**Background**

Many people cannot safely reach the outside of tall windows. A contract maker of small household appliances wants to sell them a square window cleaning robot, which clings to the pane by suction, crosses it by itself, wets it and wipes it. The maker moulds plastics and runs its own assembly line. It has no machines that inject two materials into one piece, and its line has no time for adjusting or fitting by hand.

**Goals**

- 60,000 robots a year, at a factory cost under 50 US dollars without adapter and remote control.
- 3.5 kPa of suction on mains power.
- At least 50 mm/s on wet upright glass, also straight up, and no creeping when the drive is off.
- Glass wetted ahead of the robot in both directions of travel, from 130 ml of water on board.
- Wiping to within 10 mm of the window frame.
- Frames noticed at the latest on contact, and the free edge of a frameless pane noticed before suction is lost.
- If the mains fails, the robot stays where it is for at least 20 minutes.
- The wiping surface comes off for washing without tools.

**Constraints**

- Footprint at most 270 x 270 mm; height above the glass at most 105 mm, carrying grip included.
- Mass at most 1.5 kg without water.
- Supply from a 24 V, 4 A adapter; rated power 85 W.
- A 4 mm safety rope and a 3.8 mm supply lead leave the robot on the side away from the glass. The rope's fixing must hold 350 N, and the carrying grip 50 N.
- The robot works in its own spray and in drips from the frame.
- Plastic that carries the fan, the battery or the supply board meets UL 94 V-0.

**Design reasoning**

**What the pane asks for**

With water the robot may weigh 1.63 kg, or 16 N. I assume friction on wet glass of 0.5 for rubber and 0.3 for cloth; both need testing. Three cases govern: climbing, holding on battery, and a fall into the rope.

**1. Tracks carry the robot; the cloth only wipes**

Two turning cloth discs could both wipe and drive. Side by side within 270 mm they can be 135 mm across, 28,600 mm² together. At the battery's suction of 2.0 kPa they press with 57 N and grip with 17 N, barely more than the weight, where tracks reach 25 N. Rubber tracks grip better, so I use two, 206 mm apart, outside the suction chamber.

The chamber's seal has a mean outline of 221 x 130 mm, about 28,200 mm². At 3.5 kPa that pulls with 99 N.

**2. The cloth plate floats**

A cloth fixed to the chassis would take an uncertain share of that pull. With half of it, the tracks could pull 25 N against 16 N of weight and 15 N of drag, and the robot would stall.

So an ABS plate slides 1.5 mm each way on four posts. Four springs give 0.6 N each, and a soft foam seal about 10 N (3,300 mm² at 3 kPa). With 2 N on the edge sensors, some 15 N bypass the tracks and 84 N load them. They can pull 42 N; climbing takes 16 + 0.3 x 15 = 20.5 N.

The cloth peels off low hook-and-loop tape, which lies in beds of its own closed thickness, 1.5 mm.

**3. A flat fan in the middle**

A 76 mm closed impeller at 19,000 rpm has a tip speed of 76 m/s. With ρu² = 6.9 kPa and a pressure coefficient of about 0.55, it gives 3.8 kPa. A 60 mm wheel at that speed would give 2.4 kPa.

The brushless outer-rotor motor is 22 mm long and sits on the impeller, under the main board. A 45 mm can motor there would raise the robot from 93 to 116 mm, over the limit. Rubber mounts carry the fan, and a foam ring seals it to the chassis. Air leaves through both side walls.

**4. A drive that locks itself**

Spur gears would need a brake that works without mains. A single-start worm has a lead angle of 4.3 degrees, so it holds while its friction exceeds 0.075.

- Reduction: 40 x 48/12 = 160 to 1.
- Need: 20.5 N over two tracks at 19.1 mm radius is 0.20 N m each; I allow 0.27 with belt losses.
- Supply: a 6 W motor at 6,500 rpm gives 8.8 mN m. Times 160, at one third efficiency, that is 0.47 N m; I rate it at 0.45.
- Speed: 33.3 rpm on a 120 mm pitch circumference is 67 mm/s.
- Bearings: a 623 ball bearing takes the worm's thrust, about 9 N at rated torque. The drive shaft runs in sintered bushes.

Brushed motors with moulded gears serve the cost aim better than bought metal gearboxes. The worm stays brass, since it runs at 5,300 rpm.

The belt is EPDM on polyester cord, made 0.8 mm short. It tensions itself on fixed centres, so the line adjusts nothing. The wheels' webs run between two rows of belt teeth and guide it.

**5. Feeling for frame and edge**

Optical sensors would have to see clear, wet glass. I use touch at the four corners. A roller on a 28 mm arm yields along the travel when it meets a frame, by 1.5 mm before the shell touches too. Inside it, a sprung pin drops 3 mm past a free edge. Its cone is 3.3 mm high, so it rides back up. Hall sensors read both movements through one magnet.

The pins stand 112 mm from the middle and the chamber's window ends at 97 mm. The full drop takes nearly 6 mm of travel, which leaves 9 mm, or 0.14 s at full speed, to stop.

**6. Water at both ends**

One sprayer would force a turn before each return pass. Two tanks of about 65 ml each feed an ultrasonic atomiser through a sponge pad and wick, without pump or hose. Tilted 25 degrees from 44 mm up, the jet meets the glass 85 mm ahead of the wall. Each filler is a closed well moulded with its tank, so spills stay outside.

**7. Rope, lead and grip**

A rope tied to the shell would hang on screws in plastic threads. Instead it is knotted under a 2.5 mm S355 plate, bolted to two chassis towers. Levering on a third post, 350 N puts 450 N on the nearer tower. Over the washer's 30 mm² that is 15 MPa on ABS. The same plate grips the lead.

The strap lies under the button's bezel and a stud. Slots under both let it rise for the fingers.

**8. Power**

The fan takes 2.7 A, the tracks 0.5 A and one atomiser 0.07 A; with the electronics it is 3.4 A. A 14.8 V, 850 mAh pack takes over in hardware and feeds the fan through a step-up converter. The track motors run from mains only.

**Making it at 60,000 a year**

- Shell, floating plate, tanks: moulded ABS. The shell needs a slide on each wall for its openings.
- Chassis and fan housing: ABS V0. Fan lid: PA6-GF30 V0. Ribs above and below the chassis floor hold it against suction; I estimate 0.6 mm of sag.
- Gear cases, guards and impeller: PA6-GF30, for stiffness. The shroud is welded on and the pair balanced.
- Rollers, drop pins, drive wheels and worm wheels: acetal. Arms and output gears: PA6.
- Motor plates and anchor plate: stamped. Worms and shafts: turned.
- Seals, pads, cloth and panel: die-cut. Rubber plugs are separate pieces, since the maker cannot mould soft onto hard.
- Bought: motors, battery, atomisers, bearings, bushes, connectors, screws, rope and hook.

**Assembly and service**

1. Build and grease the gearboxes; add wheels, belt and guard.
2. Weld and balance the impeller; close the fan.
3. Weld the tanks and fit the atomisers.
4. Fit panel, strap, button, tanks and anchor plate to the shell. Thread in lead and rope, grip the lead and knot the rope.
5. Screw drives, fan and corner units to the chassis; add speaker, battery and board.
6. Hold the shell 80 mm above the chassis, plug in its leads, lower it and fasten it from below with six tapping screws and two M3.
7. Turn over; fit springs, plate and cloth.

For service the cloth peels off and uncovers the shell's screws, which come out through holes in the plate.

**Check against the brief**

- Footprint: met, 244 x 244 mm over the rollers against 270 x 270 mm. Height: met, 93 mm over the strap at rest against 105 mm.
- Mass: estimated at 1.495 kg; to be weighed, since the 5 g in hand are less than the estimate may be out.
- Suction: 3.8 kPa calculated; to be tested.
- Speed: 67 mm/s calculated, and torque suffices; climbing on wet glass to be tested.
- No creeping: to be tested, since the worm's lock depends on friction.
- Water: 131 ml brimful calculated; to be measured, as the end beyond the sprayer can trap air while one fills it. If it does, that end needs a vent of its own. Sponge, ribs and lid would leave about 64 ml in a tank 107 mm long, or 128 ml in both, 2 ml short. At 109 mm each gains 26 x 27 x 2 mm, or 1.4 ml. A sprayer that points down leaves some 18 ml until the robot turns. Wetting both ways: a sprayer at each end aims 85 mm ahead; how wide it wets the glass is to be tested.
- Wiping: the bare microfibre ends 7 mm from a frame ahead and 8 mm from one alongside, met. For this the cloth reaches 120 mm out on each side; at 117 mm it would leave 11 mm, since the hem covers its edge. Missed in the corners, where it leaves about 33 x 31 mm to make room for the rollers. Does the buyer accept corners left unwiped?
- Frame and edge sensing: to be tested. The rollers yield only along the travel, so a frame touched sideways in a turn goes unnoticed: missed. The arms must yield sideways too; the room this takes has to be worked out.
- Mains failure: at 1.4 kPa the fan would need about 16 W, and a 500 mAh pack, some 35 g lighter, would do. But grip would be 17 N against 16 N, and 1 N in hand is too little against a fall. So the robot holds 2.0 kPa from the start, for 25 N of grip. The fan then needs 27 W (16 x (2.0/1.4)^1.5), and 12.6 Wh last some 25 minutes after converter losses, or 20 once the pack has lost a fifth to age; to be tested. If the robot still slips, suction rises to 2.2 kPa and the fan needs 32 W. A new pack then lasts an estimated 21 minutes, but the aged one 17, which misses the target. Meeting it takes 850 x 20/17 = 1,000 mAh and a larger pocket; the pack gains some 15 g, so about 10 g must come off elsewhere.
- Power: 82 W of the 85 W in work with the charger paused; the fan's share is an estimate, so its draw is to be measured. Both tracks at their limit draw 3.75 A, or 90 W, for a moment. That is no miss, since rated power counts normal work, 3.4 A x 24 V = 82 W, and the adapter gives 4 A, or 96 W.
- Rope, 350 N: 15 MPa under the washer; to be tested. Grip, 50 N: to be tested. The 4 mm rope and 3.8 mm lead leave through eyelets in the roof, away from the glass: met.
- Spray and drips: to be tested. On a level pass one vented wall faces up, and its slots need a baffle behind them, which isn't drawn.
- Washing without tools: met. V-0: met by chassis, fan housing and fan lid; the foam under the battery and the fan's rubber mounts are to be tested.
- Cost: not costed; the sum against 50 dollars is due before release. Moulded gears, brushed track motors and a belt without tensioner serve it.

Arms that yield sideways, the larger pack and the vents' baffles are not in the model below yet. They must be settled before its release, and the buyer must have answered on the corners.

design.py (build123d, millimetres) builds the pieces and their assembly, and ends with product, the parts list, where each made piece names the folder of its shop programs. Part 1 of 3:

FILE: design.py
"""Square window cleaning robot: suction fan, two worm-driven tracks, floating cloth plate, two ultrasonic sprayers."""

from functools import cache
from math import acos, atan2, cos, degrees, hypot, pi, radians, sin, tan

from build123d import *


# ---------------------------------------------------------------- general
WIDTH = 244
HEIGHT = 83
DRAFT = 0.6  # degrees, on every moulded wall, boss and rib that has none of its own
BOSS, PILOT, CLEARANCE = 6, 2.3, 3.2  # for 2.9 screws that cut their own thread
SMALL_BOSS, SMALL_PILOT, SMALL_CLEARANCE = 4.4, 1.75, 2.4  # for 2.2 screws
PRESS, PIN_PRESS = 0.06, 0.03  # interference in plastic, and of thin pins in filled nylon; it only centres, since shoulders, flats or a nut hold each piece
RIB = 1.2
BOARD_T, SMALL_BOARD_T = 1.6, 0.8
DIRECTOR_H, DIRECTOR_TIP, DIRECTOR_ANGLE = 0.4, 0.2, 30  # the ridge that an ultrasonic weld melts down; drawn before it does
WASHER_T = 0.8  # ISO 7093 M3
CORNERS = [(-1, -1), (1, -1), (1, 1), (-1, 1)]

# ---------------------------------------------------------------- shell
SHELL_WALL = 2.2
SEAM_Z, SEAM_GAP = 30, 0.3
SEAM_HALF, CORNER_R = 120.5, 7
FACET_Z, FACET_HALF = 44.5, 120.1  # foot of the four corner facets
SHOULDER_Z, SHOULDER_HALF, SHOULDER_R, SHOULDER_BLEND = 59.5, 119.7, 42, 2
PANEL_W, PANEL_L, PANEL_T, PANEL_GAP, PANEL_RIM = 121, 203, 1.5, 0.15, 1.3
CROWN_SPLIT = 41  # degrees of the panel's round end that run down to each corner
CEILING_HALF_W = 65  # flat underside of the deck
DECK_Z = HEIGHT - PANEL_T
CEILING_Z = DECK_Z - SHELL_WALL
DECK_RIB_X, DECK_RIB_Y, DECK_RIB_H = 20, 52, 3
LIP_H, LIP_T, LIP_PLAY, LIP_LEAD = 2, 1, 0.15, 0.6  # the chassis' lip inside the shell
ROOF_SLOPE = degrees(atan2(HEIGHT - SHOULDER_Z, SHOULDER_HALF - PANEL_W / 2 - PANEL_RIM))
RECESS_FRONT, RECESS_BACK, RECESS_L, RECESS_R, RECESS_DEPTH, RECESS_BEVEL = 99, 73, 30, 4, 1.4, 58
VENT_X, VENT_Z, VENT_FIELD, VENT_FIELD_DEPTH = 40, 46, (33, 18.5), 0.4
VENT_SLOT, VENT_PITCH, VENT_COUNT = (5.6, 2), (3.85, 8.2), (8, 2)
NOZZLE_Z, NOZZLE_MOUTH, NOZZLE_HOLE, NOZZLE_THROAT = 42.5, 18, 19, (10, 116.3, 43.3)  # the throat: across, x, z
FILLER_Y, FILLER_Z, FILLER_L, FILLER_H = -32.3, 44.5, 35, 16.5
WALL_FACE_X, WALL_PLAY = 120, 0.15  # nozzle and filler end flush in their holes
ROPE_HOLE, LEAD_HOLE = (94, -106), (106, -94)
EYELET_SEATS = [(63, 20, -53), (62.7, 19, -30)]  # the roof at each: height, slope, and the way it falls
EYELET_D, EYELET_NECK, EYELET_BORE, EYELET_FLANGE = 8.6, 6.4, 4.6, 0.7
TOWERS = [(sx * x, sy * y) for x, y in ((82, 108), (108, 64)) for sx, sy in CORNERS]  # shell screws
TOWER_D, TOWER_BORE, TOWER_Z, TOWER_SCREW_Z, TOWER_CUP, SHELL_BOSS = 9.4, 6.2, 52, 46, 1.5, 6.6

# ---------------------------------------------------------------- strap, button and stud
STRAP_T, STRAP_W, STRAP_TAIL_W = 3, 32.5, 22.5
STRAP_NECK, STRAP_TAIL_Y = (-52, -67), -81.5  # where it narrows; centre of its small round end
ARCH_Y, ARCH_ANGLE, ARCH_FOOT_R, ARCH_CROWN_R, ARCH_FLAT = -6, 13, 40, 205, 4
STITCH_INSET, STITCH_PITCH, STITCH_L, STITCH_W = 2.8, 3.2, 2.1, 0.6
STRAP_TOP = HEIGHT + STRAP_T
BUTTON_Y, BUTTON_D, BUTTON_T, BUTTON_STEM = 66, 17.4, 1.4, 4.4
SWITCH_TRAVEL, BUTTON_TRAVEL, BUTTON_ROOM = 0.25, 0.62, 1.1  # the switch ends the stroke, well before the bezel does
BEZEL_D, BEZEL_TOP, BEZEL_NECK, BEZEL_WALL = 22.5, 89.6, 17, 1.4
BEZEL_SCREW_Y, LAMP_X, LAMP_HOLE = 5.9, 5.9, 2
STUD_Y, STUD_D, STUD_TOP, STUD_NECK = -78.5, 14.5, 88.4, 6.4
STUD_FOOT_Z, STUD_SEAT_Z = 80, 77.4
STRAP_SLIDES = (2.3, -3.7)  # slots under both caps let the strap rise 17 for the fingers
STRAP_HOLES = [(BUTTON_Y, BEZEL_NECK + 0.4), (STUD_Y, STUD_NECK + 0.4)]  # in strap and panel
BUTTON_BOARD_Z, BUTTON_BOARD_X, BUTTON_BOARD_W = 73, (-15, 9), 21

# ---------------------------------------------------------------- chassis
FLOOR_Z, FLOOR_HALF, FLOOR_T = 15.5, 119.9, 2
FLOOR_TOP = FLOOR_Z + FLOOR_T
NOTCH_R, NOTCH_Z = 12.3, 23
GRILLE_HOLE, GRILLE_RINGS = 3.4, ((7.5, 8), (12.3, 14), (17, 20), (21.7, 26))  # radius and count
FRAME_RIB_X, FRAME_RIB_Y, FRAME_RIB_Z, TANK_RIB_Y = 57, 62, 32.5, 40
KEEL_AT, KEEL_L, KEEL_Z = 30, (176, 96), 6.5  # ribs under the floor; with them the suction bends it 0.6, and 0.15 at the fan's gasket
BAY_X, BAY_Y = 67.2, (70, 114.2)  # openings for the drives
POST_CORE, POST_FOOT, POST_FOOT_Z = 3.2, 8.4, 46  # tall posts are hollow from below, and the tallest stepped
ANCHOR_T, ANCHOR_W, ANCHOR_THREAD = 2.5, 16, 3  # steel plate that holds rope and lead
ANCHOR_TOWERS, ANCHOR_POST, ANCHOR_SCREWS = [TOWERS[1], TOWERS[5]], (76, -88), [(80, -98), (100, -76)]  # the last hang it in the shell
ANCHOR_TOWER_D, ANCHOR_TOWER_BORE, ANCHOR_POST_D, ANCHOR_RIB_L = 11, 7.4, 8, 34.5  # 350 N on the rope put 450 N, or 15 MPa, on the nearer tower's washer
PLAIN_TOWERS = [place for place in TOWERS if place not in ANCHOR_TOWERS]
ANCHOR_Z = TOWER_Z - ANCHOR_T

# ---------------------------------------------------------------- floating plate and cloth
CLOTH_T, CLOTH_HALF, CLOTH_LOBE, CLOTH_R = 6, (120.7, 97), (95, 120), 7
HEM_W, HEM_LAP, HEM_T, BACKING_T = 3, 3, 0.4, 1
CLOTH_NOTCH = (65, 75)  # cut-outs round the tracks
PLATE_T, PLATE_HALF, PLATE_END, PLATE_R, PLATE_LIP = 2.6, 119.5, 98.5, 4, 0.7
PLATE_TOP = CLOTH_T + PLATE_T
PLATE_TRAVEL = 1.5  # each way
SKIRT_AT, SKIRT_L, SKIRT_T = 115.8, 178, 1.5
WINDOW, WINDOW_R = (194, 106), 20  # the suction chamber
TRACK_SLOT_X, TRACK_SLOT_Y = 65.5, (75.5, 114.4)
PLATE_RIB_Y, PLATE_RIB_Z = 72.5, 13.5
# The seal rings as much area as the cloth does, so that the suction loads the tracks: seal, plate springs and drop pins take 15 N of it, the tracks the rest.
SEAL, SEAL_R, SEAL_W, SEAL_T = (226, 135), 28, 5, 9.5  # soft semi-closed EPDM foam, 3 kPa, squeezed to 6.9
SEAL_Z = PLATE_TOP - 1  # drawn at its free height, into plate and chassis
TAPE_W, TAPE_T, STRIP_L, STRIP_X, STRIP_Y = 14, 1.5, 110, 106, 62  # low moulded hooks closed on knitted loops
TAB_L, TABS = 20, [(80, 93), (STRIP_X, 80)]  # the same tape at the cloth's lobes and corners
GUIDES = [(sx * 86, sy * 76) for sx, sy in CORNERS]
GUIDE_TIP_Z, GUIDE_ROOF_Z, GUIDE_POCKET, GUIDE_CUP, GUIDE_WALL, GUIDE_BORE = 16, 31, 15, 10, 1.5, 7
GUIDE_CUP_TOP = GUIDE_TIP_Z + PLATE_TRAVEL + GUIDE_WALL

# ---------------------------------------------------------------- corner units
ROLLER_D, ROLLER_Z, CAP_Z, CAP_D = 19.5, (13.5, 22.3), (6.5, 13.2), 19.3
ROLLER_AT = (WIDTH - ROLLER_D) / 2
ARM_L, ARM_SWING, ARM_Z, ARM_T = 28, 4, 25.3, 2.7
PIVOT_Y = ROLLER_AT - ARM_L
HUB_D, HUB_TOP, LUG_Y = 9, 32.8, 10  # the arm's hub, and the lug that its spring presses
STEM_D, STEM_Z, STEM_BORE, STEM_STEP_Z = 10.4, (9.5, 31.5), 7.4, 24
CAP_BORE = 7.8  # clear of the corners of the drop pin's ribs
BEAD_Z, BEAD_H, BEAD_W = 11.4, 0.25, 1.4  # the cap's ring, in a groove of the stem
FOOT_D, FOOT_TIP_R, FOOT_RAMP, FOOT_Z = 12.5, 2, 30, 4  # the cone is higher than the drop, so it rides back onto the glass
FOOT_SEAT_Z, ROD_D, PIN_DROP, PIN_LIFT, MAGNET = 14, 4.4, 3, 1, (2.4, 7, 1.5)
MAGNET_Z = STEM_Z[1] + PIN_DROP
COIL_WIRE, COIL_R, COIL_PITCH, COIL_TURNS, COIL_LEG, COIL_Z, COIL_PRELOAD = 0.9, 5.25, 1.2, 2, 12, 29, 25  # torsion spring
SENSOR_AT, SENSOR_Z, SENSOR_SPAN, SENSOR_W, SENSOR_PEG = 99, 40, (-16, 22), 12, -6.5  # corner board, along the diagonal

# ---------------------------------------------------------------- track drive: x along the travel, y up from the axles, z outward from the gearbox's joint face
DRIVE_Y, AXLE_Z, AXLE_X = 79, 21, 42.5
BELT_PITCH, WHEEL_TEETH, WHEEL_TIP_R, BELT_TOOTH = 5, 24, 18.68, (2.65, 1.78, 1.2)  # T5 after ISO 17396
TRACK_Z, TREAD_GROOVE, TRACK_CORD = (16, 32), (1.2, 0.6), (0.4, 14)  # the layer of cord: thick, wide
BELT_R = WHEEL_TEETH * BELT_PITCH / (2 * pi)
TRACK_X = AXLE_X - 0.2  # the belt is made 0.8 short and drawn so; on its wheels it pulls with 22 N, half the peak load
WHEEL_Z, WHEEL_RIM_R, WHEEL_HUB_Z, WHEEL_HUB_D = (16.2, 31.8), 15.4, (19.2, 29.8), 11.6
WHEEL_WEB_Z, WEB_PLAY = (23, 25), 0.2  # the web runs out to the tips, and guides the belt between its two rows of teeth
MODULE, BACKLASH, SHIFT = 0.6, 0.1, 0.3
WORM_WHEEL_TEETH, PINION_TEETH, OUTPUT_TEETH = 40, 12, 48  # 160 to 1 with a single-start worm
WORM_WHEEL_W, PINION_Z, OUTPUT_Z, GEAR_WEB = 4, (3.3, 10.8), (3.5, 11), 2
GEAR_CENTRES, GEAR_ANGLE = MODULE * (PINION_TEETH + OUTPUT_TEETH) / 2, 150
CLUSTER = (AXLE_X + GEAR_CENTRES * cos(radians(GEAR_ANGLE)), GEAR_CENTRES * sin(radians(GEAR_ANGLE)))
WORM_PITCH_D, WORM_X, WORM_L, WORM_SHANK, WORM_BORE = 8, 13.5, 19, (6, 6.5), (2, 8.5)  # shank and bore: across, long
SET_SCREW, SET_SCREW_Z, MOTOR_FLAT = (2, 3), 3.2, 0.5  # M2 in the worm's shank, on the flat of the motor's shaft
WORM_LEAD, WORM_D, WORM_ROOT = pi * MODULE, WORM_PITCH_D + 2 * MODULE, WORM_PITCH_D - 2.5 * MODULE
WORM_GAP = WORM_LEAD / 2  # width of the groove at the pitch line
WORM_BEARING, WORM_BEARING_X, WORM_SHOULDER, WORM_CLIP = (3, 10, 4), 36, 5, (2.3, 6, 0.6)  # ball bearing 623 and ring DIN 6799, which take the worm's thrust both ways
WORM_SEAT_Z = WORM_BEARING_X - WORM_X
WORM_CLIP_Z = WORM_SEAT_Z + WORM_BEARING[2]
WORM_TIP_Z = WORM_CLIP_Z + 1.5
WORM_Y = CLUSTER[1] + (MODULE * WORM_WHEEL_TEETH + WORM_PITCH_D) / 2
MOTOR_D, MOTOR_X, MOTOR_BOSS, MOTOR_HOLES, MOTOR_TAP = 24.4, (-24.5, 6.5), 6.2, 17, 3.6  # size 370, with two M3 holes in its face
MOTOR_PLATE_T, MOTOR_EAR, MOTOR_WALL_X = 1.2, (29.2, 4), 11  # the ears, over both and high, lie in notches of the case
CASE_WALL, CASE_FLOOR_Z, CASE_BOSS_Z, CASE_GAP, COVER_DEPTH = 1.8, 13, 19, 0.1, 5.4
CASE_BACK_Z, COVER_START = CASE_FLOOR_Z + CASE_WALL, MOTOR_X[0] + 2.5
OUTPUT_ROOM, CLUSTER_ROOM, WORM_ROOM, SADDLES = 15.8, 13.4, (21.5, 11.2), (-18, 1)
BEARING_BED_X, BEARING_HOLE = (33, 44), 7
COVER_SCREWS = [(-8, WORM_Y + 17), (-8, WORM_Y - 17), (CLUSTER[0] - 6.9, CLUSTER[1] - 17), (AXLE_X + 7.5, 17.3)]
GUARD_Z, GUARD_ROOM, GUARD_R, GUARD_LOW, GUARD_SCREW_X, GUARD_JOINT_Z, GUARD_BOSS_Z = 33, 22.4, 18, -8, 13, 24, 30
EAR_X, EAR_Y, EAR_Z, EAR_T, EAR_W = 71.5, 3.5, 24.5, 2.5, 9.6  # feet of the drive
SHAFT_D, JOURNAL_D, SHAFT_FLAT, SHAFT_END = 5.98, 3.98, 2.1, 34.4  # each seat has two flats, that far from the axis
MAIN_BUSH, SMALL_BUSH, BUSH_E7 = (6, 10, 6), (4, 8, 4), 0.03  # sintered bushes, ISO 2795, and how far their bore is over size
GEAR_PIN, GEAR_PIN_Z, IDLER_PIN, IDLER_PIN_Z = (3, 20), -6, (4, 20), 14  # ISO 2338

# ---------------------------------------------------------------- fan
IMPELLER_D, EYE_D, BLADES, BLADE_T, BLADE_SWEEP, BLADE_Z = 76, 44, 9, 1.2, 62, (24.2, 31.2)
DISC_T, SHROUD_T, SHROUD_LIP_Z, IMPELLER_HUB, IMPELLER_HUB_Z = 1.4, 1.2, 20.4, 8.5, (25, 33.5)
SHROUD_Z, SHROUD_PLAY, BALANCE_LAND = BLADE_Z[0] - DIRECTOR_H, 0.02, (3, 0.6)  # the land: wide, high
VOLUTE_R, VOLUTE_SHIFT, VOLUTE_WALL, VOLUTE_Z = 46.5, 5.5, 1.8, (19.5, 34)  # two half circles, off centre
LID_T, DOME_D, DOME_Z, DOME_NOTCH = 2, 41, 56, (9, 4.5)
FAN_SHAFT, FAN_FLAT, FAN_MOTOR_D, FAN_MOTOR_PCD, EYE_GAP = 4, 1.7, 35, 26, 0.5
FAN_THREAD, FAN_THREAD_Z = 3, (19.8, 25.3)  # the shaft's end, for the impeller's nut
LID_SCREWS = [(s * ((VOLUTE_R + 3.6) * cos(radians(a)) - VOLUTE_SHIFT), s * (VOLUTE_R + 3.6) * sin(radians(a))) for a in (70, 155) for s in (1, -1)]
FAN_MOUNTS = [(s * x, s * y) for x, y in ((-16, 56), (56, 26)) for s in (1, -1)]
MOUNT_HOLE, MOUNT_D, MOUNT_T = 8, 10.4, 1.5  # rubber grommet 8 x 6 x 1.5
MOUNT_POST_Z = VOLUTE_Z[1] + 2 * MOUNT_T - 0.3  # the washer seats on the post, with the rubber just squeezed
GASKET = (50, 64, 3)  # bore, outside, free height

# ---------------------------------------------------------------- tanks and sprayers
TANK_X, TANK_L, TANK_Z, TANK_R, TANK_WALL = (83, 112.5), 109, (27, 55.5), 4, 1.6  # 65 ml
TANK_BAY_X, TANK_BAY_W = 103.5, 26  # room for the sprayer
TANK_EAR_X, TANK_EAR_Y, TANK_EAR_T = 92, 58, 2  # each tank hangs in the shell, so that nozzle and filler stay in their holes
TANK_LID_Z, BREATHER, PATCH = TANK_Z[1] + DIRECTOR_H, 1.2, (7, 0.2)  # a membrane over the breather keeps the water in
PAD, PAD_X, PAD_RIBS, PAD_RIB_Z = (101, 25, 2), 84.9, 25, 40
SPRAY_FACE_X, SPRAY_END_X, SPRAY_SCREW_R, SPRAY_SCREW_TURN, NOZZLE_T = 113.9, 117.2, 14, 30, 1.4
ATOMISER_D, ATOMISER_T, ATOMISER_RIM, RIM_SQUEEZED = 16, 0.7, (11, 19, 3), 2.4
ATOMISER_X, ATOMISER_Z, SPRAY_TILT = 110.3, 44.2, 25  # the jet meets the glass 85 ahead of the wall
SEAT_D, CUP_D = (12.5, 15.5), (19.4, 22)  # the rings that press the atomiser's rim, and the cup round it: inside, outside
WICK_D, WICK_SQUEEZE, WICK_X = 8, 0.5, PAD_X + PAD[2] - 0.45
WELL_WALL, FLAP, FLAP_AT = 1.15, (27, 13.4, 2), -2.4  # the flap leaves a fingernail room at the nozzle's end of the well
NECK_D, NECK_GRIP, PLUG_STEM_L, PEG_D, PEG_AT = 10, 0.4, 4.5, 3, -11.7  # the stem pulls out at about 9 N; the barbed peg stays in
NECK_X = WALL_FACE_X - FLAP[2]

# ---------------------------------------------------------------- electrics
MAIN_BOARD, MAIN_BOARD_Z = 100, 64
BOARD_POSTS = [(sx * 38, sy * 44) for sx, sy in CORNERS]
PRESSURE_TAP, NIPPLE_Z = (45, 37), 28
BATTERY, BATTERY_X, BATTERY_Y, BATTERY_PAD_T, BATTERY_POCKET_Z = (21, 54, 34), -69.3, 11, 2, 33  # four pouch cells 503450, off the middle to clear a fan mount
SPEAKER_AT, SPEAKER_D, SPEAKER_Z = (66.5, -36), 28, 38.5
# JST side-entry headers with their plugs: pitch, ends, depth, height
SERIES = {"VH": (3.96, 3.9, 15.4, 8.5), "XH": (2.5, 4.9, 11.5, 6.1), "PH": (2, 3.9, 7.6, 4.8), "SH": (1, 3, 4.3, 2.9)}
PLUG_OUT, SUPPLY_PINS = 2.5, (13.45, 1.7)  # the VH header's pins: behind its mouth, hole
# on the main board: series, ways, direction of the edge, place along it
SOCKETS = {
    "supply": ("VH", 2, 0, -19), "battery": ("XH", 3, 180, -12), "fan": ("XH", 4, 270, 24), "button": ("PH", 5, 90, 26),
    "right motor": ("PH", 6, 180, 22), "left motor": ("PH", 6, 0, 22),
    "corner 1": ("PH", 4, 180, 8), "corner 2": ("PH", 4, 0, -31), "corner 3": ("PH", 4, 0, 8), "corner 4": ("PH", 4, 180, -31),
    "front sprayer": ("PH", 2, 0, -2), "rear sprayer": ("PH", 2, 180, -2), "speaker": ("PH", 2, 0, -9.5),
}

# ---------------------------------------------------------------- lead and rope
LEAD_D, ROPE_D = 3.8, 4
HARNESS_D, WIRE_D = 2.4, 0.8  # four to six cores in a sleeve; a single wire
PLUG_AT, PLUG_TURN, PLUG_D, PLUG_L, PLUG_BOOT, PLUG_THREAD = (-22.6, -193.8), 9, 11, 24.5, 10.5, (8, 8.5)
HOOK_AT, HOOK_TURN, HOOK_TILT, HITCH_TURN = (44, -196.5, 7), -8, 5.5, 14
HOOK_L, HOOK_WIRE, HOOK_WIDE, HOOK_EYE, HOOK_LOW, HOOK_TIP = 50, 5, 25, 8, 8.5, 27.5  # DIN 5299 C
SLEEVE_AT, SLEEVE_TURN, SLEEVE_L, SLEEVE_D = (-12, -204.5), 7, 33, 8
HANK_AT, HANK_TURN, HANK_L, HANK_LAYERS, HANK_WRAPS, HANK_WAIST_R = (65, -163, 17), 8, 132, 6, 7, 15

UP = (Align.CENTER, Align.CENTER, Align.MIN)
DOWN = (Align.CENTER, Align.CENTER, Align.MAX)
CUT = Mode.SUBTRACT


# ================================================================ features
def lean(run, draft=DRAFT):
    """How far a drafted face moves sideways over that run."""
    return abs(run) * tan(radians(draft))


def polar(r, angle):
    return r * cos(radians(angle)), r * sin(radians(angle))


def pin(d, tip, root, draft=DRAFT, mode=Mode.ADD):
    """A round boss or cored hole along z: d across at its tip, wider toward its root."""
    radii = (d / 2, d / 2 + lean(root - tip, draft))[::1 if tip < root else -1]
    with Locations((0, 0, min(tip, root))):
        if draft:
            Cone(*radii, abs(root - tip), align=UP, mode=mode)
        else:
            Cylinder(d / 2, abs(root - tip), align=UP, mode=mode)


def bore(d, z0, z1):
    """A straight hole along z."""
    pin(d, z0, z1, 0, CUT)


def lead_in(d, z, way, size=0.3):
    """A chamfer on the mouth of a hole at z that opens up (1) or down (-1)."""
    pin(d - 0.2, z - way * (size + 0.1), z, 45, CUT)


def screw_hole(mouth, end, d=PILOT):
    """A cored pilot hole, d across at half its depth, with its lead-in."""
    pin(d - lean(end - mouth), end, mouth, mode=CUT)
    lead_in(d + 0.1, mouth, 1 if mouth > end else -1)


def block(length, width, radius, tip, root, draft=DRAFT, mode=Mode.ADD):
    """A rib, wall or pocket along z with round corners: that size at its tip, wider toward its root."""
    grow = lean(root - tip, draft)
    with BuildSketch(Plane((0, 0, root), x_dir=(1, 0, 0), z_dir=(0, 0, tip - root))) as foot:
        if 2 * radius >= width:
            SlotOverall(length + 2 * grow, width + 2 * grow)
        elif radius:
            RectangleRounded(length + 2 * grow, width + 2 * grow, radius + grow)
        else:
            Rectangle(length + 2 * grow, width + 2 * grow)
    add(extrude(foot.sketch, abs(tip - root), taper=draft, mode=Mode.PRIVATE), mode=mode)


def turned(*profile):
    """Revolves a profile of (radius, z) about z."""
    with BuildSketch(Plane.XZ) as section:
        Polygon(*profile, align=None)
    revolve(section.sketch, Axis.Z)


def flatted_bore(d, flat, z0, z1, press=PRESS, flats=1):
    """A bore that grips a shaft of diameter d with flats that far from its axis."""
    with BuildSketch(Plane.XY.offset(z0)) as section:
        Circle((d - press) / 2)
        with PolarLocations(flat - press / 2, flats):
            Rectangle(d, d, align=(Align.MIN, Align.CENTER), mode=CUT)
    extrude(section.sketch, z1 - z0, mode=CUT)


def level_edges(part, z):
    """The edges that lie flat at that height."""
    return part.edges().filter_by(lambda e: all(abs((e @ t).Z - z) < 0.01 for t in (0, 0.5, 1)))


def square_outline(half, radius, z):
    """A section of the body: a square with round corners."""
    inner, edges = half - radius, []
    for turn in (0, 90, 180, 270):
        side = [Edge.make_line((half, -inner, z), (half, inner, z)), Edge.make_circle(radius, Plane((inner, inner, z)), 0, 90)]
        edges += [edge.rotate(Axis.Z, turn) for edge in side]
    return Wire(edges)


def crown_outline(half_w, half_l, z):
    """The oval on top, in eight edges that answer those of the square."""
    centre, edges = half_l - half_w, []
    for turn in (0, 180):
        side = [Edge.make_line((half_w, -centre, z), (half_w, centre, z))]
        side += [Edge.make_circle(half_w, Plane((0, centre, z)), a, b) for a, b in ((0, CROWN_SPLIT), (CROWN_SPLIT, 180 - CROWN_SPLIT), (180 - CROWN_SPLIT, 180))]
        edges += [edge.rotate(Axis.Z, turn) for edge in side]
    return Wire(edges)


# ================================================================ shell and what it carries
@cache
def shell_form(inset=0):
    """Walls, corner facets and roof as one loft; with an inset, the room under them."""
    return Solid.make_loft([
        square_outline(SEAM_HALF - inset, CORNER_R - inset, SEAM_Z + SEAM_GAP - inset),
        square_outline(FACET_HALF - inset, CORNER_R - inset, FACET_Z - 0.35 * inset),
        square_outline(SHOULDER_HALF - inset, SHOULDER_R - inset, SHOULDER_Z - 0.7 * inset),
        crown_outline(CEILING_HALF_W if inset else PANEL_W / 2 + PANEL_RIM, PANEL_L / 2 + PANEL_RIM, DECK_Z - inset if inset else HEIGHT),
    ], ruled=True)


@cache
def shoulder_recess(deeper=0):
    """The shallow trapezoid over each tank."""
    slope = Location((SHOULDER_HALF, 0, SHOULDER_Z), (0, ROOF_SLOPE, 0))
    spread = (RECESS_FRONT - RECESS_BACK) / 2 / RECESS_L
    with BuildPart() as recess:
        for z in (-RECESS_DEPTH - deeper, 1):
            grow = lean(z + RECESS_DEPTH + deeper, RECESS_BEVEL) + 0.55 * deeper
            front, back = RECESS_FRONT / 2 + 4 * spread + 1.1 * grow, RECESS_BACK / 2 + (1.1 - spread) * grow
            with BuildSketch(Plane(slope).offset(z)) as section:
                Polygon((4, -front), (4, front), (-RECESS_L - grow, back), (-RECESS_L - grow, -back), align=None)
                fillet(section.vertices().group_by(Axis.X)[0], RECESS_R + grow)
        loft(ruled=True)
    return [recess.part, recess.part.rotate(Axis.Z, 180)]


@cache
def vent_slots():
    """Two fields of slots through the -y wall."""
    with BuildPart() as slots:
        with BuildSketch(Plane.XZ.offset(FACET_HALF - SHELL_WALL - 0.6)):
            with Locations((-VENT_X, VENT_Z), (VENT_X, VENT_Z)), GridLocations(*VENT_PITCH, *VENT_COUNT):
                SlotOverall(*VENT_SLOT, rotation=90)
        extrude(amount=4)
    return slots.part


@cache
def sprayer_openings():
    """The nozzle's hole and the filler's oval through the +x wall."""
    with BuildPart() as openings:
        with BuildSketch(Plane.YZ.offset(FACET_HALF - SHELL_WALL - 0.6)):
            with Locations((0, NOZZLE_Z)):
                Circle(NOZZLE_HOLE / 2)
            with Locations((FILLER_Y, FILLER_Z)):
                SlotOverall(FILLER_L, FILLER_H)
        extrude(amount=4)
    return openings.part


TANK_SCREWS = [(sx * TANK_EAR_X, sx * sy * TANK_EAR_Y) for sx in (1, -1) for sy in (-1, 1)]


def make_shell():
    with BuildPart() as room:  # all that the core forms
        add(shell_form(SHELL_WALL))
        rebate = SHELL_WALL - LIP_T - LIP_PLAY
        block(2 * (SEAM_HALF - rebate), 2 * (SEAM_HALF - rebate), CORNER_R - rebate, SEAM_Z + LIP_H + SEAM_GAP, SEAM_Z)
        add(shoulder_recess(SHELL_WALL), mode=CUT)
        with Locations(*TOWERS, *ANCHOR_SCREWS):
            pin(SHELL_BOSS, TOWER_Z, HEIGHT, mode=CUT)
        with Locations(*TANK_SCREWS):
            pin(BOSS, TANK_Z[1], HEIGHT, mode=CUT)
        with Locations((0, STUD_Y)):
            pin(2 * BOSS, STUD_SEAT_Z, HEIGHT, mode=CUT)
        with Locations((0, BUTTON_Y - BEZEL_SCREW_Y), (0, BUTTON_Y + BEZEL_SCREW_Y)):
            pin(SMALL_BOSS + 0.2, BUTTON_BOARD_Z + SMALL_BOARD_T, HEIGHT, mode=CUT)
        with Locations((-DECK_RIB_X, 0), (DECK_RIB_X, 0)):
            block(RIB, PANEL_L + 10, 0, CEILING_Z - DECK_RIB_H, HEIGHT, mode=CUT)
        with Locations((0, -DECK_RIB_Y), (0, DECK_RIB_Y)):
            block(PANEL_W + 30, RIB, 0, CEILING_Z - DECK_RIB_H, HEIGHT, mode=CUT)
    with BuildPart() as shell:
        add(shell_form())
        fillet(level_edges(shell, SHOULDER_Z), SHOULDER_BLEND)
        add(shoulder_recess(), mode=CUT)
        with BuildSketch(Plane.XY.offset(DECK_Z)):
            SlotOverall(PANEL_L + 2 * PANEL_GAP, PANEL_W + 2 * PANEL_GAP, rotation=90)
        extrude(amount=2 * PANEL_T, mode=CUT)
        add(room.part, mode=CUT)
        with Locations(ROPE_HOLE, LEAD_HOLE):
            bore(EYELET_NECK, TOWER_Z, HEIGHT)
        for places, mouth, depth, d in ((PLAIN_TOWERS, TOWER_Z, 9.5, PILOT), (ANCHOR_TOWERS, TOWER_Z, 9.5, CLEARANCE + 0.2), (ANCHOR_SCREWS, TOWER_Z, 12.5, PILOT), (TANK_SCREWS, TANK_Z[1], 12.5, PILOT)):
            with Locations(*places):
                screw_hole(mouth, mouth + depth, d)
        with Locations((0, STUD_Y)):
            bore(CLEARANCE, STUD_SEAT_Z, HEIGHT)
            bore(STUD_NECK + 0.2, STUD_FOOT_Z, HEIGHT)  # takes the strap's pull
        with Locations((0, BUTTON_Y)):
            bore(6.6, CEILING_Z, HEIGHT)  # for the button's washer
            with Locations((0, -BEZEL_SCREW_Y), (0, BEZEL_SCREW_Y)):
                bore(SMALL_CLEARANCE, BUTTON_BOARD_Z, HEIGHT)
            with Locations((-LAMP_X, 0), (LAMP_X, 0)):
                bore(LAMP_HOLE, CEILING_Z, HEIGHT)
        with PolarLocations(0, 2):
            with Locations(*[Plane.XZ.offset(FACET_HALF).location * Pos(x, VENT_Z) for x in (-VENT_X, VENT_X)]):
                block(*VENT_FIELD, 2, -VENT_FIELD_DEPTH, 0.6, 20, CUT)
            add([vent_slots(), sprayer_openings()], mode=CUT)
    return shell.part


def make_panel():
    with BuildPart() as panel:
        with BuildSketch():
            SlotOverall(PANEL_L, PANEL_W, rotation=90)
            for y, d in STRAP_HOLES:
                with Locations((0, y)):
                    Circle(d / 2, mode=CUT)
        extrude(amount=PANEL_T)
    return panel.part


def strap_plan(inset=0):
    """The strap's outline from above."""
    wide, narrow = STRAP_W / 2 - inset, STRAP_TAIL_W / 2 - inset
    with BuildSketch() as plan:
        with BuildLine():
            RadiusArc((0, BUTTON_Y + wide), (wide, BUTTON_Y), wide)
            Line((wide, BUTTON_Y), (wide, STRAP_NECK[0]))
            shoulder = TangentArc((wide, STRAP_NECK[0]), ((wide + narrow) / 2, sum(STRAP_NECK) / 2), tangent=(0, -1))
            TangentArc(shoulder @ 1, (narrow, STRAP_NECK[1]), tangent=shoulder % 1)
            Line((narrow, STRAP_NECK[1]), (narrow, STRAP_TAIL_Y))
            RadiusArc((narrow, STRAP_TAIL_Y), (0, STRAP_TAIL_Y - narrow), narrow)
            mirror(about=Plane.YZ)
        make_face()
    return plan.sketch


def arch_layer(low, high):
    """A wide slab that follows the strap's arch, between two heights over its underside."""
    foot_r, rise = ARCH_FOOT_R + STRAP_T, radians(ARCH_ANGLE)
    span = (foot_r + ARCH_CROWN_R) * sin(rise) + ARCH_FLAT * cos(rise)
    with BuildPart() as layer:
        with BuildSketch(Plane.YZ.shift_origin((0, ARCH_Y, 0))):
            with BuildLine():
                for z in (low, high):
                    end = Line((-PANEL_L / 2, z), (-span, z))
                    foot = JernArc(end @ 1, (1, 0), foot_r - z, ARCH_ANGLE)
                    ramp = PolarLine(foot @ 1, ARCH_FLAT, ARCH_ANGLE)
                    TangentArc(ramp @ 1, (-(ramp @ 1).X, (ramp @ 1).Y), tangent=ramp % 1)
                    mirror([end, foot, ramp], Plane.YZ)
                for y in (-PANEL_L / 2, PANEL_L / 2):
                    Line((y, low), (y, high))
            make_face()
        extrude(amount=STRAP_W, both=True)
    return layer.part


def pierced_strap_plan():
    with BuildSketch() as plan:
        add(strap_plan())
        for (y, d), slide in zip(STRAP_HOLES, STRAP_SLIDES):
            with Locations((0, y + slide / 2)):
                SlotCenterToCenter(abs(slide), d, rotation=90, mode=CUT)
    return plan.sketch


def make_strap():  # PU leather on a webbing core, drawn as one hide
    with BuildPart() as strap:
        add(arch_layer(0, STRAP_T))
        extrude(pierced_strap_plan(), 20, both=True, mode=Mode.INTERSECT)
    return strap.part


def make_stitching():
    seam = strap_plan(STITCH_INSET).wire()
    count = round(seam.length / STITCH_PITCH)
    with BuildPart() as under:  # the thread between the stitches, inside the leather
        with BuildSketch():
            add(strap_plan(STITCH_INSET - STITCH_W / 4))
            add(strap_plan(STITCH_INSET + STITCH_W / 4), mode=CUT)
        extrude(amount=20)
        add(arch_layer(STRAP_T - 0.35, STRAP_T - 0.15), mode=Mode.INTERSECT)
    with BuildPart() as stitching:
        with BuildSketch():
            with Locations(*[Location(seam @ (k / count), seam.tangent_angle_at(k / count)) for k in range(count)]):
                Rectangle(STITCH_L, STITCH_W)
        extrude(amount=20)
        add(arch_layer(STRAP_T - 0.25, STRAP_T + 0.15), mode=Mode.INTERSECT)
        add(under.part)
    return stitching.part


def make_bezel():
    seat = BEZEL_TOP - BUTTON_T - BUTTON_ROOM
    with BuildPart() as well:
        pin(BEZEL_NECK - 2 * BEZEL_WALL, DECK_Z + BEZEL_WALL, seat)
        with Locations((0, -BEZEL_SCREW_Y), (0, BEZEL_SCREW_Y)):
            pin(SMALL_BOSS, seat, DECK_Z, mode=CUT)
    with BuildPart() as bezel:
        pin(BEZEL_D - 0.1, BEZEL_TOP, STRAP_TOP, 1)
        chamfer(level_edges(bezel, BEZEL_TOP), 1.2)
        pin(BEZEL_NECK, DECK_Z, STRAP_TOP)
        bore(BUTTON_D + 0.4, seat, BEZEL_TOP)
        add(well.part, mode=CUT)
        bore(BUTTON_STEM + 0.4, DECK_Z, seat)
        with Locations((0, -BEZEL_SCREW_Y), (0, BEZEL_SCREW_Y)):
            screw_hole(DECK_Z, seat, SMALL_PILOT)
        with Locations((-LAMP_X, 0), (LAMP_X, 0)):
            bore(LAMP_HOLE, DECK_Z, seat)
    return bezel.part


def make_button():
    with BuildPart() as button:
        pin(BUTTON_D, BEZEL_TOP, BEZEL_TOP - BUTTON_T, 0)
        fillet(level_edges(button, BEZEL_TOP), 0.4)
        pin(BUTTON_STEM, DECK_Z, BEZEL_TOP - BUTTON_T)
        screw_hole(DECK_Z, BEZEL_TOP - BUTTON_T + 0.2, SMALL_PILOT)
    return button.part


def make_stud():
    with BuildPart() as stud:
        pin(STUD_D, STUD_TOP, STRAP_TOP, 1)
        fillet(level_edges(stud, STUD_TOP), 1.3)
        pin(STUD_NECK, STUD_FOOT_Z, STRAP_TOP)
        screw_hole(STUD_FOOT_Z, STUD_TOP - 1)
    return stud.part


# ================================================================ chassis
def chassis_form(inset=0):
    """The tray's outside; with an inset, the room in it."""
    return Solid.make_loft([square_outline(FLOOR_HALF - inset, CORNER_R - inset, FLOOR_Z + min(inset, FLOOR_T)), square_outline(SEAM_HALF - inset, CORNER_R - inset, SEAM_Z)], ruled=True)


def stem_radius(z):
    return STEM_D / 2 + lean(z - STEM_Z[0])


def sensor_place(sx, sy):
    return Location((sx * SENSOR_AT, sy * SENSOR_AT, 0), degrees(atan2(sy, sx)))


ROLLERS = [(sx * ROLLER_AT, sy * ROLLER_AT) for sx, sy in CORNERS]
PIVOTS = [(sx * ROLLER_AT, sy * PIVOT_Y) for sx, sy in CORNERS]
DRIVE_POSTS = [(sx * EAR_X, sy * (DRIVE_Y + EAR_Z)) for sx, sy in CORNERS]
TALL_POSTS = [(BOARD_POSTS, MAIN_BOARD_Z), (FAN_MOUNTS, MOUNT_POST_Z), ([(sx * SENSOR_AT, sy * SENSOR_AT) for sx, sy in CORNERS], SENSOR_Z)]


def make_chassis():
    inner, sunk, roof = SEAM_HALF - SHELL_WALL, FLOOR_TOP - 0.5, NOTCH_Z + FLOOR_T
    with BuildPart() as room:
        add(chassis_form(SHELL_WALL))
        with Locations(*ROLLERS):
            pin(2 * (NOTCH_R + FLOOR_T), roof, FLOOR_Z, mode=CUT)
    with BuildPart() as seat:  # ring and ledge for the speaker
        pin(SPEAKER_D + 3, SPEAKER_Z, sunk)
        bore(SPEAKER_D + 0.2, SPEAKER_Z - 1.1, SPEAKER_Z)
        pin(SPEAKER_D - 2, sunk, SPEAKER_Z, mode=CUT)
        with Locations((0, SPEAKER_D / 2)):
            block(5, 8, 0, FRAME_RIB_Z + 0.5, SPEAKER_Z + 1, mode=CUT)
    with BuildPart() as pocket:  # for the battery
        block(BATTERY[0] + 3.6, BATTERY[1] + 3.6, 2.3, BATTERY_POCKET_Z, sunk)
        block(BATTERY[0] + 0.4, BATTERY[1] + 0.4, 0.8, sunk, BATTERY_POCKET_Z, mode=CUT)
    with BuildPart() as lip:
        block(2 * (inner + LIP_T), 2 * (inner + LIP_T), CORNER_R - SHELL_WALL + LIP_T, SEAM_Z + LIP_H, SEAM_Z, 0)
        chamfer(level_edges(lip, SEAM_Z + LIP_H), LIP_LEAD)
        block(2 * inner, 2 * inner, CORNER_R - SHELL_WALL, SEAM_Z + LIP_H, SEAM_Z, 0, CUT)
    with BuildPart() as chassis:
        add(chassis_form())
        fillet(level_edges(chassis, FLOOR_Z), 1.2)
        add(room.part, mode=CUT)
        add(lip.part)
        with Locations(*ROLLERS):
            pin(2 * NOTCH_R, NOTCH_Z, FLOOR_Z - 1, mode=CUT)
        # ribs, posts and seats
        with Locations((-FRAME_RIB_X, 0), (FRAME_RIB_X, 0)):
            block(RIB, 2 * FRAME_RIB_Y, 0, FRAME_RIB_Z, sunk)
        with Locations((0, -FRAME_RIB_Y), (0, FRAME_RIB_Y)):
            block(2 * inner + 1, RIB, 0, FRAME_RIB_Z, sunk)
        with Locations(*[(sx * (FRAME_RIB_X + inner) / 2, sy * TANK_RIB_Y) for sx, sy in CORNERS]):
            block(inner - FRAME_RIB_X + 0.2, RIB, 0, TANK_Z[0] - 1, sunk)
        with Locations(*[(sx * EAR_X, sy * (FRAME_RIB_Y + inner) / 2) for sx, sy in CORNERS]):
            block(RIB, inner - FRAME_RIB_Y + 0.2, 0, AXLE_Z + EAR_Y - 0.5, sunk)
        with Locations((0, -KEEL_AT), (0, KEEL_AT)):
            block(KEEL_L[0], RIB, 0, KEEL_Z, FLOOR_Z)
        with Locations((-KEEL_AT, 0), (KEEL_AT, 0)):
            block(RIB, KEEL_L[1], 0, KEEL_Z, FLOOR_Z)
        pin(5, KEEL_Z, FLOOR_Z, 2)  # the sprue's stub
        with Locations(SPEAKER_AT):
            add(seat.part)
        with Locations((BATTERY_X, BATTERY_Y)):
            add(pocket.part)
        with Locations(*GUIDES):
            pin(GUIDE_POCKET + 2 * FLOOR_T, GUIDE_ROOF_Z + FLOOR_T, sunk)
            pin(GUIDE_POCKET, GUIDE_ROOF_Z, FLOOR_Z, mode=CUT)
            pin(BOSS, GUIDE_TIP_Z, GUIDE_ROOF_Z)
            screw_hole(GUIDE_TIP_Z, GUIDE_ROOF_Z)
        with Locations(*PLAIN_TOWERS):
            pin(TOWER_D, TOWER_Z + TOWER_CUP, sunk)
            pin(SHELL_BOSS + 0.4, TOWER_Z, TOWER_Z + TOWER_CUP, 12, CUT)  # leads the shell's boss in
            pin(TOWER_BORE, TOWER_SCREW_Z, FLOOR_Z, mode=CUT)
        with Locations((ANCHOR_TOWERS[0][0], -inner - 0.3)), Locations((0, ANCHOR_RIB_L / 2)):
            block(RIB, ANCHOR_RIB_L, 0, SEAM_Z - 1, sunk)  # ties the rope's tower to the wall and to a guide
        with Locations(*ANCHOR_TOWERS):
            pin(ANCHOR_TOWER_D, ANCHOR_Z, sunk)
            pin(ANCHOR_TOWER_BORE, TOWER_SCREW_Z, FLOOR_Z, mode=CUT)
        with Locations(*TOWERS):
            bore(CLEARANCE, FLOOR_Z, TOWER_Z)
        with Locations(ANCHOR_POST):  # the rope's pull presses the plate onto it
            pin(ANCHOR_POST_D, ANCHOR_Z, sunk)
            pin(ANCHOR_POST_D - 3, ANCHOR_Z - FLOOR_T, FLOOR_Z, mode=CUT)
        with Locations(*FAN_MOUNTS), PolarLocations(0, 2, 45, 180):
            block(MOUNT_D - 1, RIB, 0, VOLUTE_Z[1] - MOUNT_T, sunk)  # the fan's rubber mounts stand on these
        for places, top in TALL_POSTS:
            with Locations(*places):
                pin(BOSS, top, sunk)
                screw_hole(top, top - 9.5)
                pin(POST_CORE, top - 11, FLOOR_Z, mode=CUT)
        with Locations(*BOARD_POSTS):
            pin(POST_FOOT, POST_FOOT_Z, sunk)
            pin(POST_CORE, POST_FOOT_Z + 1, FLOOR_Z, mode=CUT)
            pin(POST_FOOT - 3, POST_FOOT_Z - FLOOR_T, FLOOR_Z, mode=CUT)
        with Locations(*DRIVE_POSTS):
            pin(BOSS, AXLE_Z + EAR_Y, sunk)
            screw_hole(AXLE_Z + EAR_Y, FLOOR_TOP - 0.5)
        with Locations(*PIVOTS):
            pin(HUB_D - 1, ARM_Z, sunk)
            pin(BOSS - 0.2, HUB_TOP + 0.3, ARM_Z)
            screw_hole(HUB_TOP + 0.3, FLOOR_TOP)
        with Locations(*[(sx * (ROLLER_AT - COIL_R + COIL_WIRE / 2 + 1.8), sy * (PIVOT_Y - LUG_Y)) for sx, sy in CORNERS]):
            pin(3.5, HUB_TOP, sunk)  # the torsion spring's other leg bears here
        with Locations(*[sensor_place(sx, sy) * Pos(SENSOR_PEG, 0) for sx, sy in CORNERS]):
            pin(3.4, SENSOR_Z, sunk)
            with Locations((-SENSOR_PEG / 2 - 0.5, 0)):
                block(3, 2, 0, SENSOR_Z, sunk)
            pin(1.8, SENSOR_Z + 2, SENSOR_Z, 0)
        with Locations(PRESSURE_TAP):
            pin(4.6, NIPPLE_Z - 5, sunk)
            pin(3.1, NIPPLE_Z, NIPPLE_Z - 5)
            pin(1.3, NIPPLE_Z, FLOOR_Z, mode=CUT)
        # openings
        swing, stem = ARM_L * sin(radians(ARM_SWING)), 2 * stem_radius(roof)
        with Locations(*[(x - sx * swing / 2, y) for (x, y), (sx, sy) in zip(ROLLERS, CORNERS)]):
            block(stem + swing + 0.04, stem + 0.6, stem / 2 - 0.2, NOTCH_Z, roof, 0, CUT)  # its ends stop the arm
        with Locations((0, -sum(BAY_Y) / 2), (0, sum(BAY_Y) / 2)):
            block(2 * BAY_X, BAY_Y[1] - BAY_Y[0], 1, FLOOR_Z, FLOOR_TOP, 0, CUT)
        for radius, count in GRILLE_RINGS:
            with PolarLocations(radius, count):
                bore(GRILLE_HOLE, FLOOR_Z, FLOOR_TOP)
    return chassis.part


def anchor_plan(tapped=True):
    holes = [(ROPE_HOLE, ROPE_D + 0.6), (LEAD_HOLE, 8), *[(place, CLEARANCE + 0.2) for place in ANCHOR_SCREWS], *[(place, ANCHOR_THREAD) for place in ANCHOR_TOWERS * tapped]]
    with BuildSketch() as plan:
        Polygon(ANCHOR_TOWERS[0], ROPE_HOLE, LEAD_HOLE, ANCHOR_TOWERS[1], ANCHOR_POST, align=None)
        offset(amount=ANCHOR_W / 2)
        for place, d in holes:
            with Locations(place):
                Circle(d / 2, mode=CUT)
    return plan.sketch


def make_anchor_plate():
    with BuildPart() as plate:
        extrude(anchor_plan(), ANCHOR_T)
    return plate.part


# ================================================================ floating plate and cloth
def plate_plan(inset=0):
    with BuildSketch() as plan:
        for turn in (0, 90):
            Rectangle(2 * (PLATE_HALF - inset), 2 * (PLATE_END - inset), rotation=turn)
        fillet(plan.vertices(), PLATE_R)
    return plan.sketch


def make_floating_plate():
    with BuildPart() as plate:
        with BuildSketch(Plane.XY.offset(CLOTH_T)):
            add(plate_plan())
        extrude(amount=PLATE_T + PLATE_LIP, taper=1)
        with BuildSketch(Plane.XY.offset(PLATE_TOP)):
            add(plate_plan(SKIRT_T))
        extrude(amount=PLATE_LIP, mode=CUT)
        with PolarLocations(SKIRT_AT, 4):
            block(SKIRT_T, SKIRT_L, 0, FLOOR_Z - PLATE_TRAVEL, PLATE_TOP)  # meets the chassis at the top of the travel
        for inset, tip, root, mode in ((SEAL_W + 0.1, PLATE_RIB_Z, PLATE_TOP, Mode.ADD), (SEAL_W + 0.1 + RIB, PLATE_TOP, PLATE_RIB_Z, CUT)):
            block(SEAL[0] - 2 * inset, SEAL[1] - 2 * inset, SEAL_R - inset, tip, root, mode=mode)  # backs the seal against the suction
        block(WINDOW[0] + 2 * RIB, WINDOW[1] + 2 * RIB, WINDOW_R + RIB, PLATE_RIB_Z, PLATE_TOP)
        with Locations((0, -PLATE_RIB_Y), (0, PLATE_RIB_Y)):  # from cup to cup
            block(2 * GUIDES[2][0], RIB, 0, PLATE_RIB_Z, PLATE_TOP)
        block(*WINDOW, WINDOW_R, CLOTH_T, FLOOR_Z, mode=CUT)
        with Locations((0, -sum(TRACK_SLOT_Y) / 2), (0, sum(TRACK_SLOT_Y) / 2)):
            block(2 * TRACK_SLOT_X, TRACK_SLOT_Y[1] - TRACK_SLOT_Y[0], 1, CLOTH_T, FLOOR_Z, mode=CUT)
        with Locations(*GUIDES):  # spring cups
            pin(GUIDE_CUP + 2 * GUIDE_WALL + 0.2, GUIDE_CUP_TOP, PLATE_TOP)
            pin(GUIDE_CUP, GUIDE_CUP_TOP - GUIDE_WALL, CLOTH_T, mode=CUT)
            bore(GUIDE_BORE, CLOTH_T, GUIDE_CUP_TOP)
            lead_in(GUIDE_BORE, GUIDE_CUP_TOP, 1)
        for places, d in ((PLAIN_TOWERS, TOWER_BORE), (ANCHOR_TOWERS, ANCHOR_TOWER_BORE)):  # the shell's screws come out through these
            with Locations(*places):
                bore(d + 0.4, CLOTH_T, PLATE_TOP)
        for places, length in ((STRIP_PLACES, STRIP_L), (TAB_PLACES, TAB_L)):  # beds for the tape, so that the cloth lies flat on the plate
            with Locations(*places):
                block(length + 0.6, TAPE_W + 0.6, 1, TAPE_T, 0, 0, CUT)
    return plate.part


STRIP_PLACES = [Pos(0, s * STRIP_Y, CLOTH_T) for s in (-1, 1)] + [Location((s * STRIP_X, 0, CLOTH_T), 90) for s in (-1, 1)]
TAB_PLACES = [Location((sx * x, sy * y, CLOTH_T), 90) for x, y in TABS for sx, sy in CORNERS]


def cloth_plan(inset=0):
    """An I: full width at both ends, drawn in beside the tracks."""
    quarter = [(CLOTH_HALF[0] - inset, CLOTH_HALF[1] - inset), (CLOTH_LOBE[0] - inset, CLOTH_HALF[1] - inset), (CLOTH_LOBE[0] - inset, CLOTH_LOBE[1] - inset),
               (CLOTH_NOTCH[0] + inset, CLOTH_LOBE[1] - inset), (CLOTH_NOTCH[0] + inset, CLOTH_NOTCH[1] - inset)]
    half = quarter + [(-x, y) for x, y in reversed(quarter)]
    with BuildSketch() as plan:
        Polygon(*half, *[(-x, -y) for x, y in half], align=None)
        fillet(plan.vertices(), CLOTH_R)
    return plan.sketch


def cloth_layer(thickness):
    with BuildPart() as layer:
        with BuildSketch():
            add(cloth_plan(HEM_W))
            RectangleRounded(*WINDOW, WINDOW_R, mode=CUT)
        extrude(amount=thickness)
    return layer.part


def make_cloth():
    return cloth_layer(CLOTH_T - BACKING_T)


def make_cloth_backing():  # airtight
    return cloth_layer(BACKING_T)

def make_hem():
    with BuildPart() as hem:
        extrude(cloth_plan(), CLOTH_T)
        fillet(level_edges(hem, 0) + level_edges(hem, CLOTH_T), HEM_W - 0.6)
        extrude(cloth_plan(HEM_W).moved(Pos(0, 0, HEM_T)), CLOTH_T - 2 * HEM_T, mode=CUT)
        extrude(cloth_plan(HEM_W + HEM_LAP), CLOTH_T, mode=CUT)  # it laps over both faces of the cloth
    return hem.part


def make_plate_seal():
    with BuildPart() as seal:
        with BuildSketch():
            for inset, mode in ((0, Mode.ADD), (SEAL_W, CUT)):
                RectangleRounded(SEAL[0] - 2 * inset, SEAL[1] - 2 * inset, SEAL_R - inset, mode=mode)
        extrude(amount=SEAL_T)
    return seal.part


# ================================================================ corner units
def rod_d(z):
    return ROD_D + 2 * lean(MAGNET_Z - z)


def bead():
    """The ring by which the cap holds on the stem."""
    r = stem_radius(BEAD_Z)
    with BuildPart() as ring:
        turned((r - BEAD_H, BEAD_Z), (r, BEAD_Z - BEAD_W / 2), (r + 0.3, BEAD_Z - BEAD_W / 2), (r + 0.3, BEAD_Z + BEAD_W / 2), (r, BEAD_Z + BEAD_W / 2))
    return ring.part


def make_corner_arm():
    with BuildPart() as arm:
        with Locations((0, ARM_L / 2)):
            block(HUB_D + 1, ARM_L, 0, ARM_Z + ARM_T, ARM_Z)
        pin(HUB_D + 1.4, ARM_Z + ARM_T, ARM_Z)
        pin(HUB_D, HUB_TOP, ARM_Z)
        with Locations((0, LUG_Y)):
            block(2 * COIL_R - COIL_WIRE - 0.08, 2, 0.6, HUB_TOP, ARM_Z + ARM_T)
        with Locations((0, ARM_L)):
            pin(STEM_D, STEM_Z[0], ARM_Z)
            pin(2 * stem_radius(ARM_Z) - 2 * lean(STEM_Z[1] - ARM_Z), STEM_Z[1], ARM_Z)
            chamfer(level_edges(arm, STEM_Z[0]), 0.3)
            pin(STEM_BORE, STEM_STEP_Z, STEM_Z[0], mode=CUT)
            pin(rod_d(STEM_Z[1]) + 0.3, STEM_Z[1], STEM_STEP_Z, mode=CUT)
            lead_in(rod_d(STEM_STEP_Z) + 0.3, STEM_STEP_Z, -1, 0.2)
            add(bead(), mode=CUT)
        pin(BOSS + 0.1, HUB_TOP, ARM_Z, mode=CUT)
        lead_in(BOSS + 0.2, ARM_Z, -1)
    return arm.part


def make_roller():
    low, high = ROLLER_Z
    with BuildPart() as roller:
        pin(ROLLER_D - 2 * lean(high - low), low, high)
        pin(ROLLER_D - 2.6, low + 1.5, high, mode=CUT)
        pin(STEM_D + 3, high, low + 1.5)
        pin(2 * stem_radius(low) + 0.3, low, high, mode=CUT)
        lead_in(2 * stem_radius(high) + 0.3, high, 1)
    return roller.part


def make_roller_cap():
    low, high = CAP_Z
    with BuildPart() as cap:
        pin(CAP_D - 2 * lean(high - low), low, high)
        fillet(level_edges(cap, low), 0.5)
        pin(CAP_D - 2.6, low + 1.5, high, mode=CUT)
        pin(STEM_D + 2.8, high, low + 1.5)
        pin(STEM_D - 0.08, STEM_Z[0], high, mode=CUT)
        lead_in(2 * stem_radius(high) - 0.08, high, 1)
        bore(CAP_BORE, low, high)  # guides the drop pin close to its foot
        lead_in(CAP_BORE, low, -1)
        add(bead())
    return cap.part


def make_drop_pin():
    with BuildPart() as drop:
        with BuildSketch(Plane.XZ):
            with BuildLine():
                tip = JernArc((0, 0), (1, 0), FOOT_TIP_R, FOOT_RAMP)
                ramp = PolarLine(tip @ 1, FOOT_D / 2 - (tip @ 1).X, FOOT_RAMP, length_mode=LengthMode.HORIZONTAL)
                Polyline(ramp @ 1, (FOOT_D / 2, FOOT_Z), (0, FOOT_Z), (0, 0))
            make_face()
        revolve(axis=Axis.Z)
        pin(ROD_D, MAGNET_Z, FOOT_Z)
        with PolarLocations(0, 2, angular_range=180):
            block(FOOT_D - 2, RIB, 0, CAP_Z[0] - PIN_LIFT, FOOT_Z)  # ribs that stop under the cap
            block(STEM_BORE - 0.2, RIB, 0, FOOT_SEAT_Z, FOOT_Z)  # and go on to slide in cap and stem and seat the spring
        chamfer(level_edges(drop, MAGNET_Z), 0.2)
        screw_hole(MAGNET_Z, MAGNET_Z - 6, SMALL_PILOT)
    return drop.part


def make_arm_spring():
    with BuildPart() as spring:
        with BuildLine():
            coil = Helix(COIL_PITCH, COIL_TURNS * COIL_PITCH, COIL_R)
        with BuildSketch(Plane.XZ):
            with Locations((COIL_R, 0)):
                Circle(COIL_WIRE / 2)
        sweep(path=coil, is_frenet=True)
        for end, way in zip(spring.faces().filter_by(GeomType.PLANE).sort_by(Axis.Z), (-1, 1)):
            extrude(end, COIL_LEG, dir=(0, way, 0))
    return spring.part


# compression springs: wire, outside, active coils, free length, fitted length
PLATE_SPRING = (0.5, 9, 5, 15.5, GUIDE_ROOF_Z - GUIDE_CUP_TOP)
PIN_SPRING = (0.35, 5.9, 10, 17, STEM_STEP_Z - FOOT_SEAT_Z)
BUTTON_SPRING = (0.35, 6.4, 3, 9, BEZEL_TOP - BUTTON_T - DECK_Z - BEZEL_WALL)


def coil_spring(wire, outside, coils, free, fitted):
    with BuildPart() as spring:
        pin(outside, 0, fitted, 0)
        bore(outside - 2 * wire, 0, fitted)
    return spring.part


def make_plate_spring():
    return coil_spring(*PLATE_SPRING)


def make_pin_spring():
    return coil_spring(*PIN_SPRING)


def make_button_spring():
    return coil_spring(*BUTTON_SPRING)


# ================================================================ track drive
def gear_plan(teeth, shift=0, turn=0, backlash=BACKLASH):
    """Involute teeth at 20 degrees, one of them on +x before the turn."""
    pressure = radians(20)
    pitch_r = MODULE * teeth / 2
    base, tip, root = pitch_r * cos(pressure), pitch_r + MODULE * (1 + shift), pitch_r - MODULE * (1.25 - shift)

    def half_tooth(r):
        roll = acos(min(base / r, 1))
        return degrees((pi / 2 + 2 * shift * tan(pressure) - backlash / MODULE) / teeth + tan(pressure) - pressure - tan(roll) + roll)

    flank = [polar(r, half_tooth(r)) for r in (root - 0.01, (root + tip) / 2, tip)]
    with BuildSketch() as tooth:
        with BuildLine():
            ThreePointArc(*flank)
            Line(flank[0], (root - 0.2, 0))
            Line(flank[2], (flank[2][0], 0))
            mirror(about=Plane.XZ)
        make_face()
    with BuildSketch() as plan:
        Circle(root)
        with PolarLocations(0, teeth, start_angle=turn):
            add(tooth.sketch)
    return plan.sketch


def gear_rim_d(teeth):
    return MODULE * teeth - 5.2


def make_cluster_gear():
    half = WORM_WHEEL_W / 2
    twist = degrees(half * WORM_LEAD / (pi * WORM_PITCH_D) / (MODULE * WORM_WHEEL_TEETH / 2))  # a right-hand helix at the worm's lead angle, 4.3 degrees
    with BuildPart() as gear:
        loft([gear_plan(WORM_WHEEL_TEETH, 0, side * twist, BACKLASH + 2 * lean(side * half, 1)).moved(Pos(0, 0, side * half)) for side in (-1, 0, 1)], ruled=True)  # crowned by its draft
        for side in (-1, 1):
            pin(gear_rim_d(WORM_WHEEL_TEETH), side * GEAR_WEB / 2, side * half, mode=CUT)
        pin(6.4, -half, 0)
        pin(MODULE * (PINION_TEETH + 2 + 2 * SHIFT) + 0.1, PINION_Z[0], 0)
        extrude(gear_plan(PINION_TEETH, SHIFT).moved(Pos(0, 0, PINION_Z[0])), PINION_Z[1] - PINION_Z[0])
        bore(GEAR_PIN[0] + 0.15, -half, PINION_Z[1])
        lead_in(GEAR_PIN[0] + 0.15, PINION_Z[1], 1)
    return gear.part


def make_output_gear():
    low, high = OUTPUT_Z
    with BuildPart() as gear:
        extrude(gear_plan(OUTPUT_TEETH, -SHIFT, 180 / OUTPUT_TEETH).moved(Pos(0, 0, low)), high - low)
        for side, face in ((-1, low), (1, high)):
            pin(gear_rim_d(OUTPUT_TEETH), (low + high + side * GEAR_WEB) / 2, face, mode=CUT)
        for end in (low, CASE_FLOOR_Z - 0.2):
            pin(WHEEL_HUB_D, end, (low + high) / 2)
        flatted_bore(SHAFT_D, SHAFT_FLAT, low, CASE_FLOOR_Z, flats=2)
    return gear.part


WORM_MESH_Z = CLUSTER[0] - WORM_X  # a groove lies on +x here
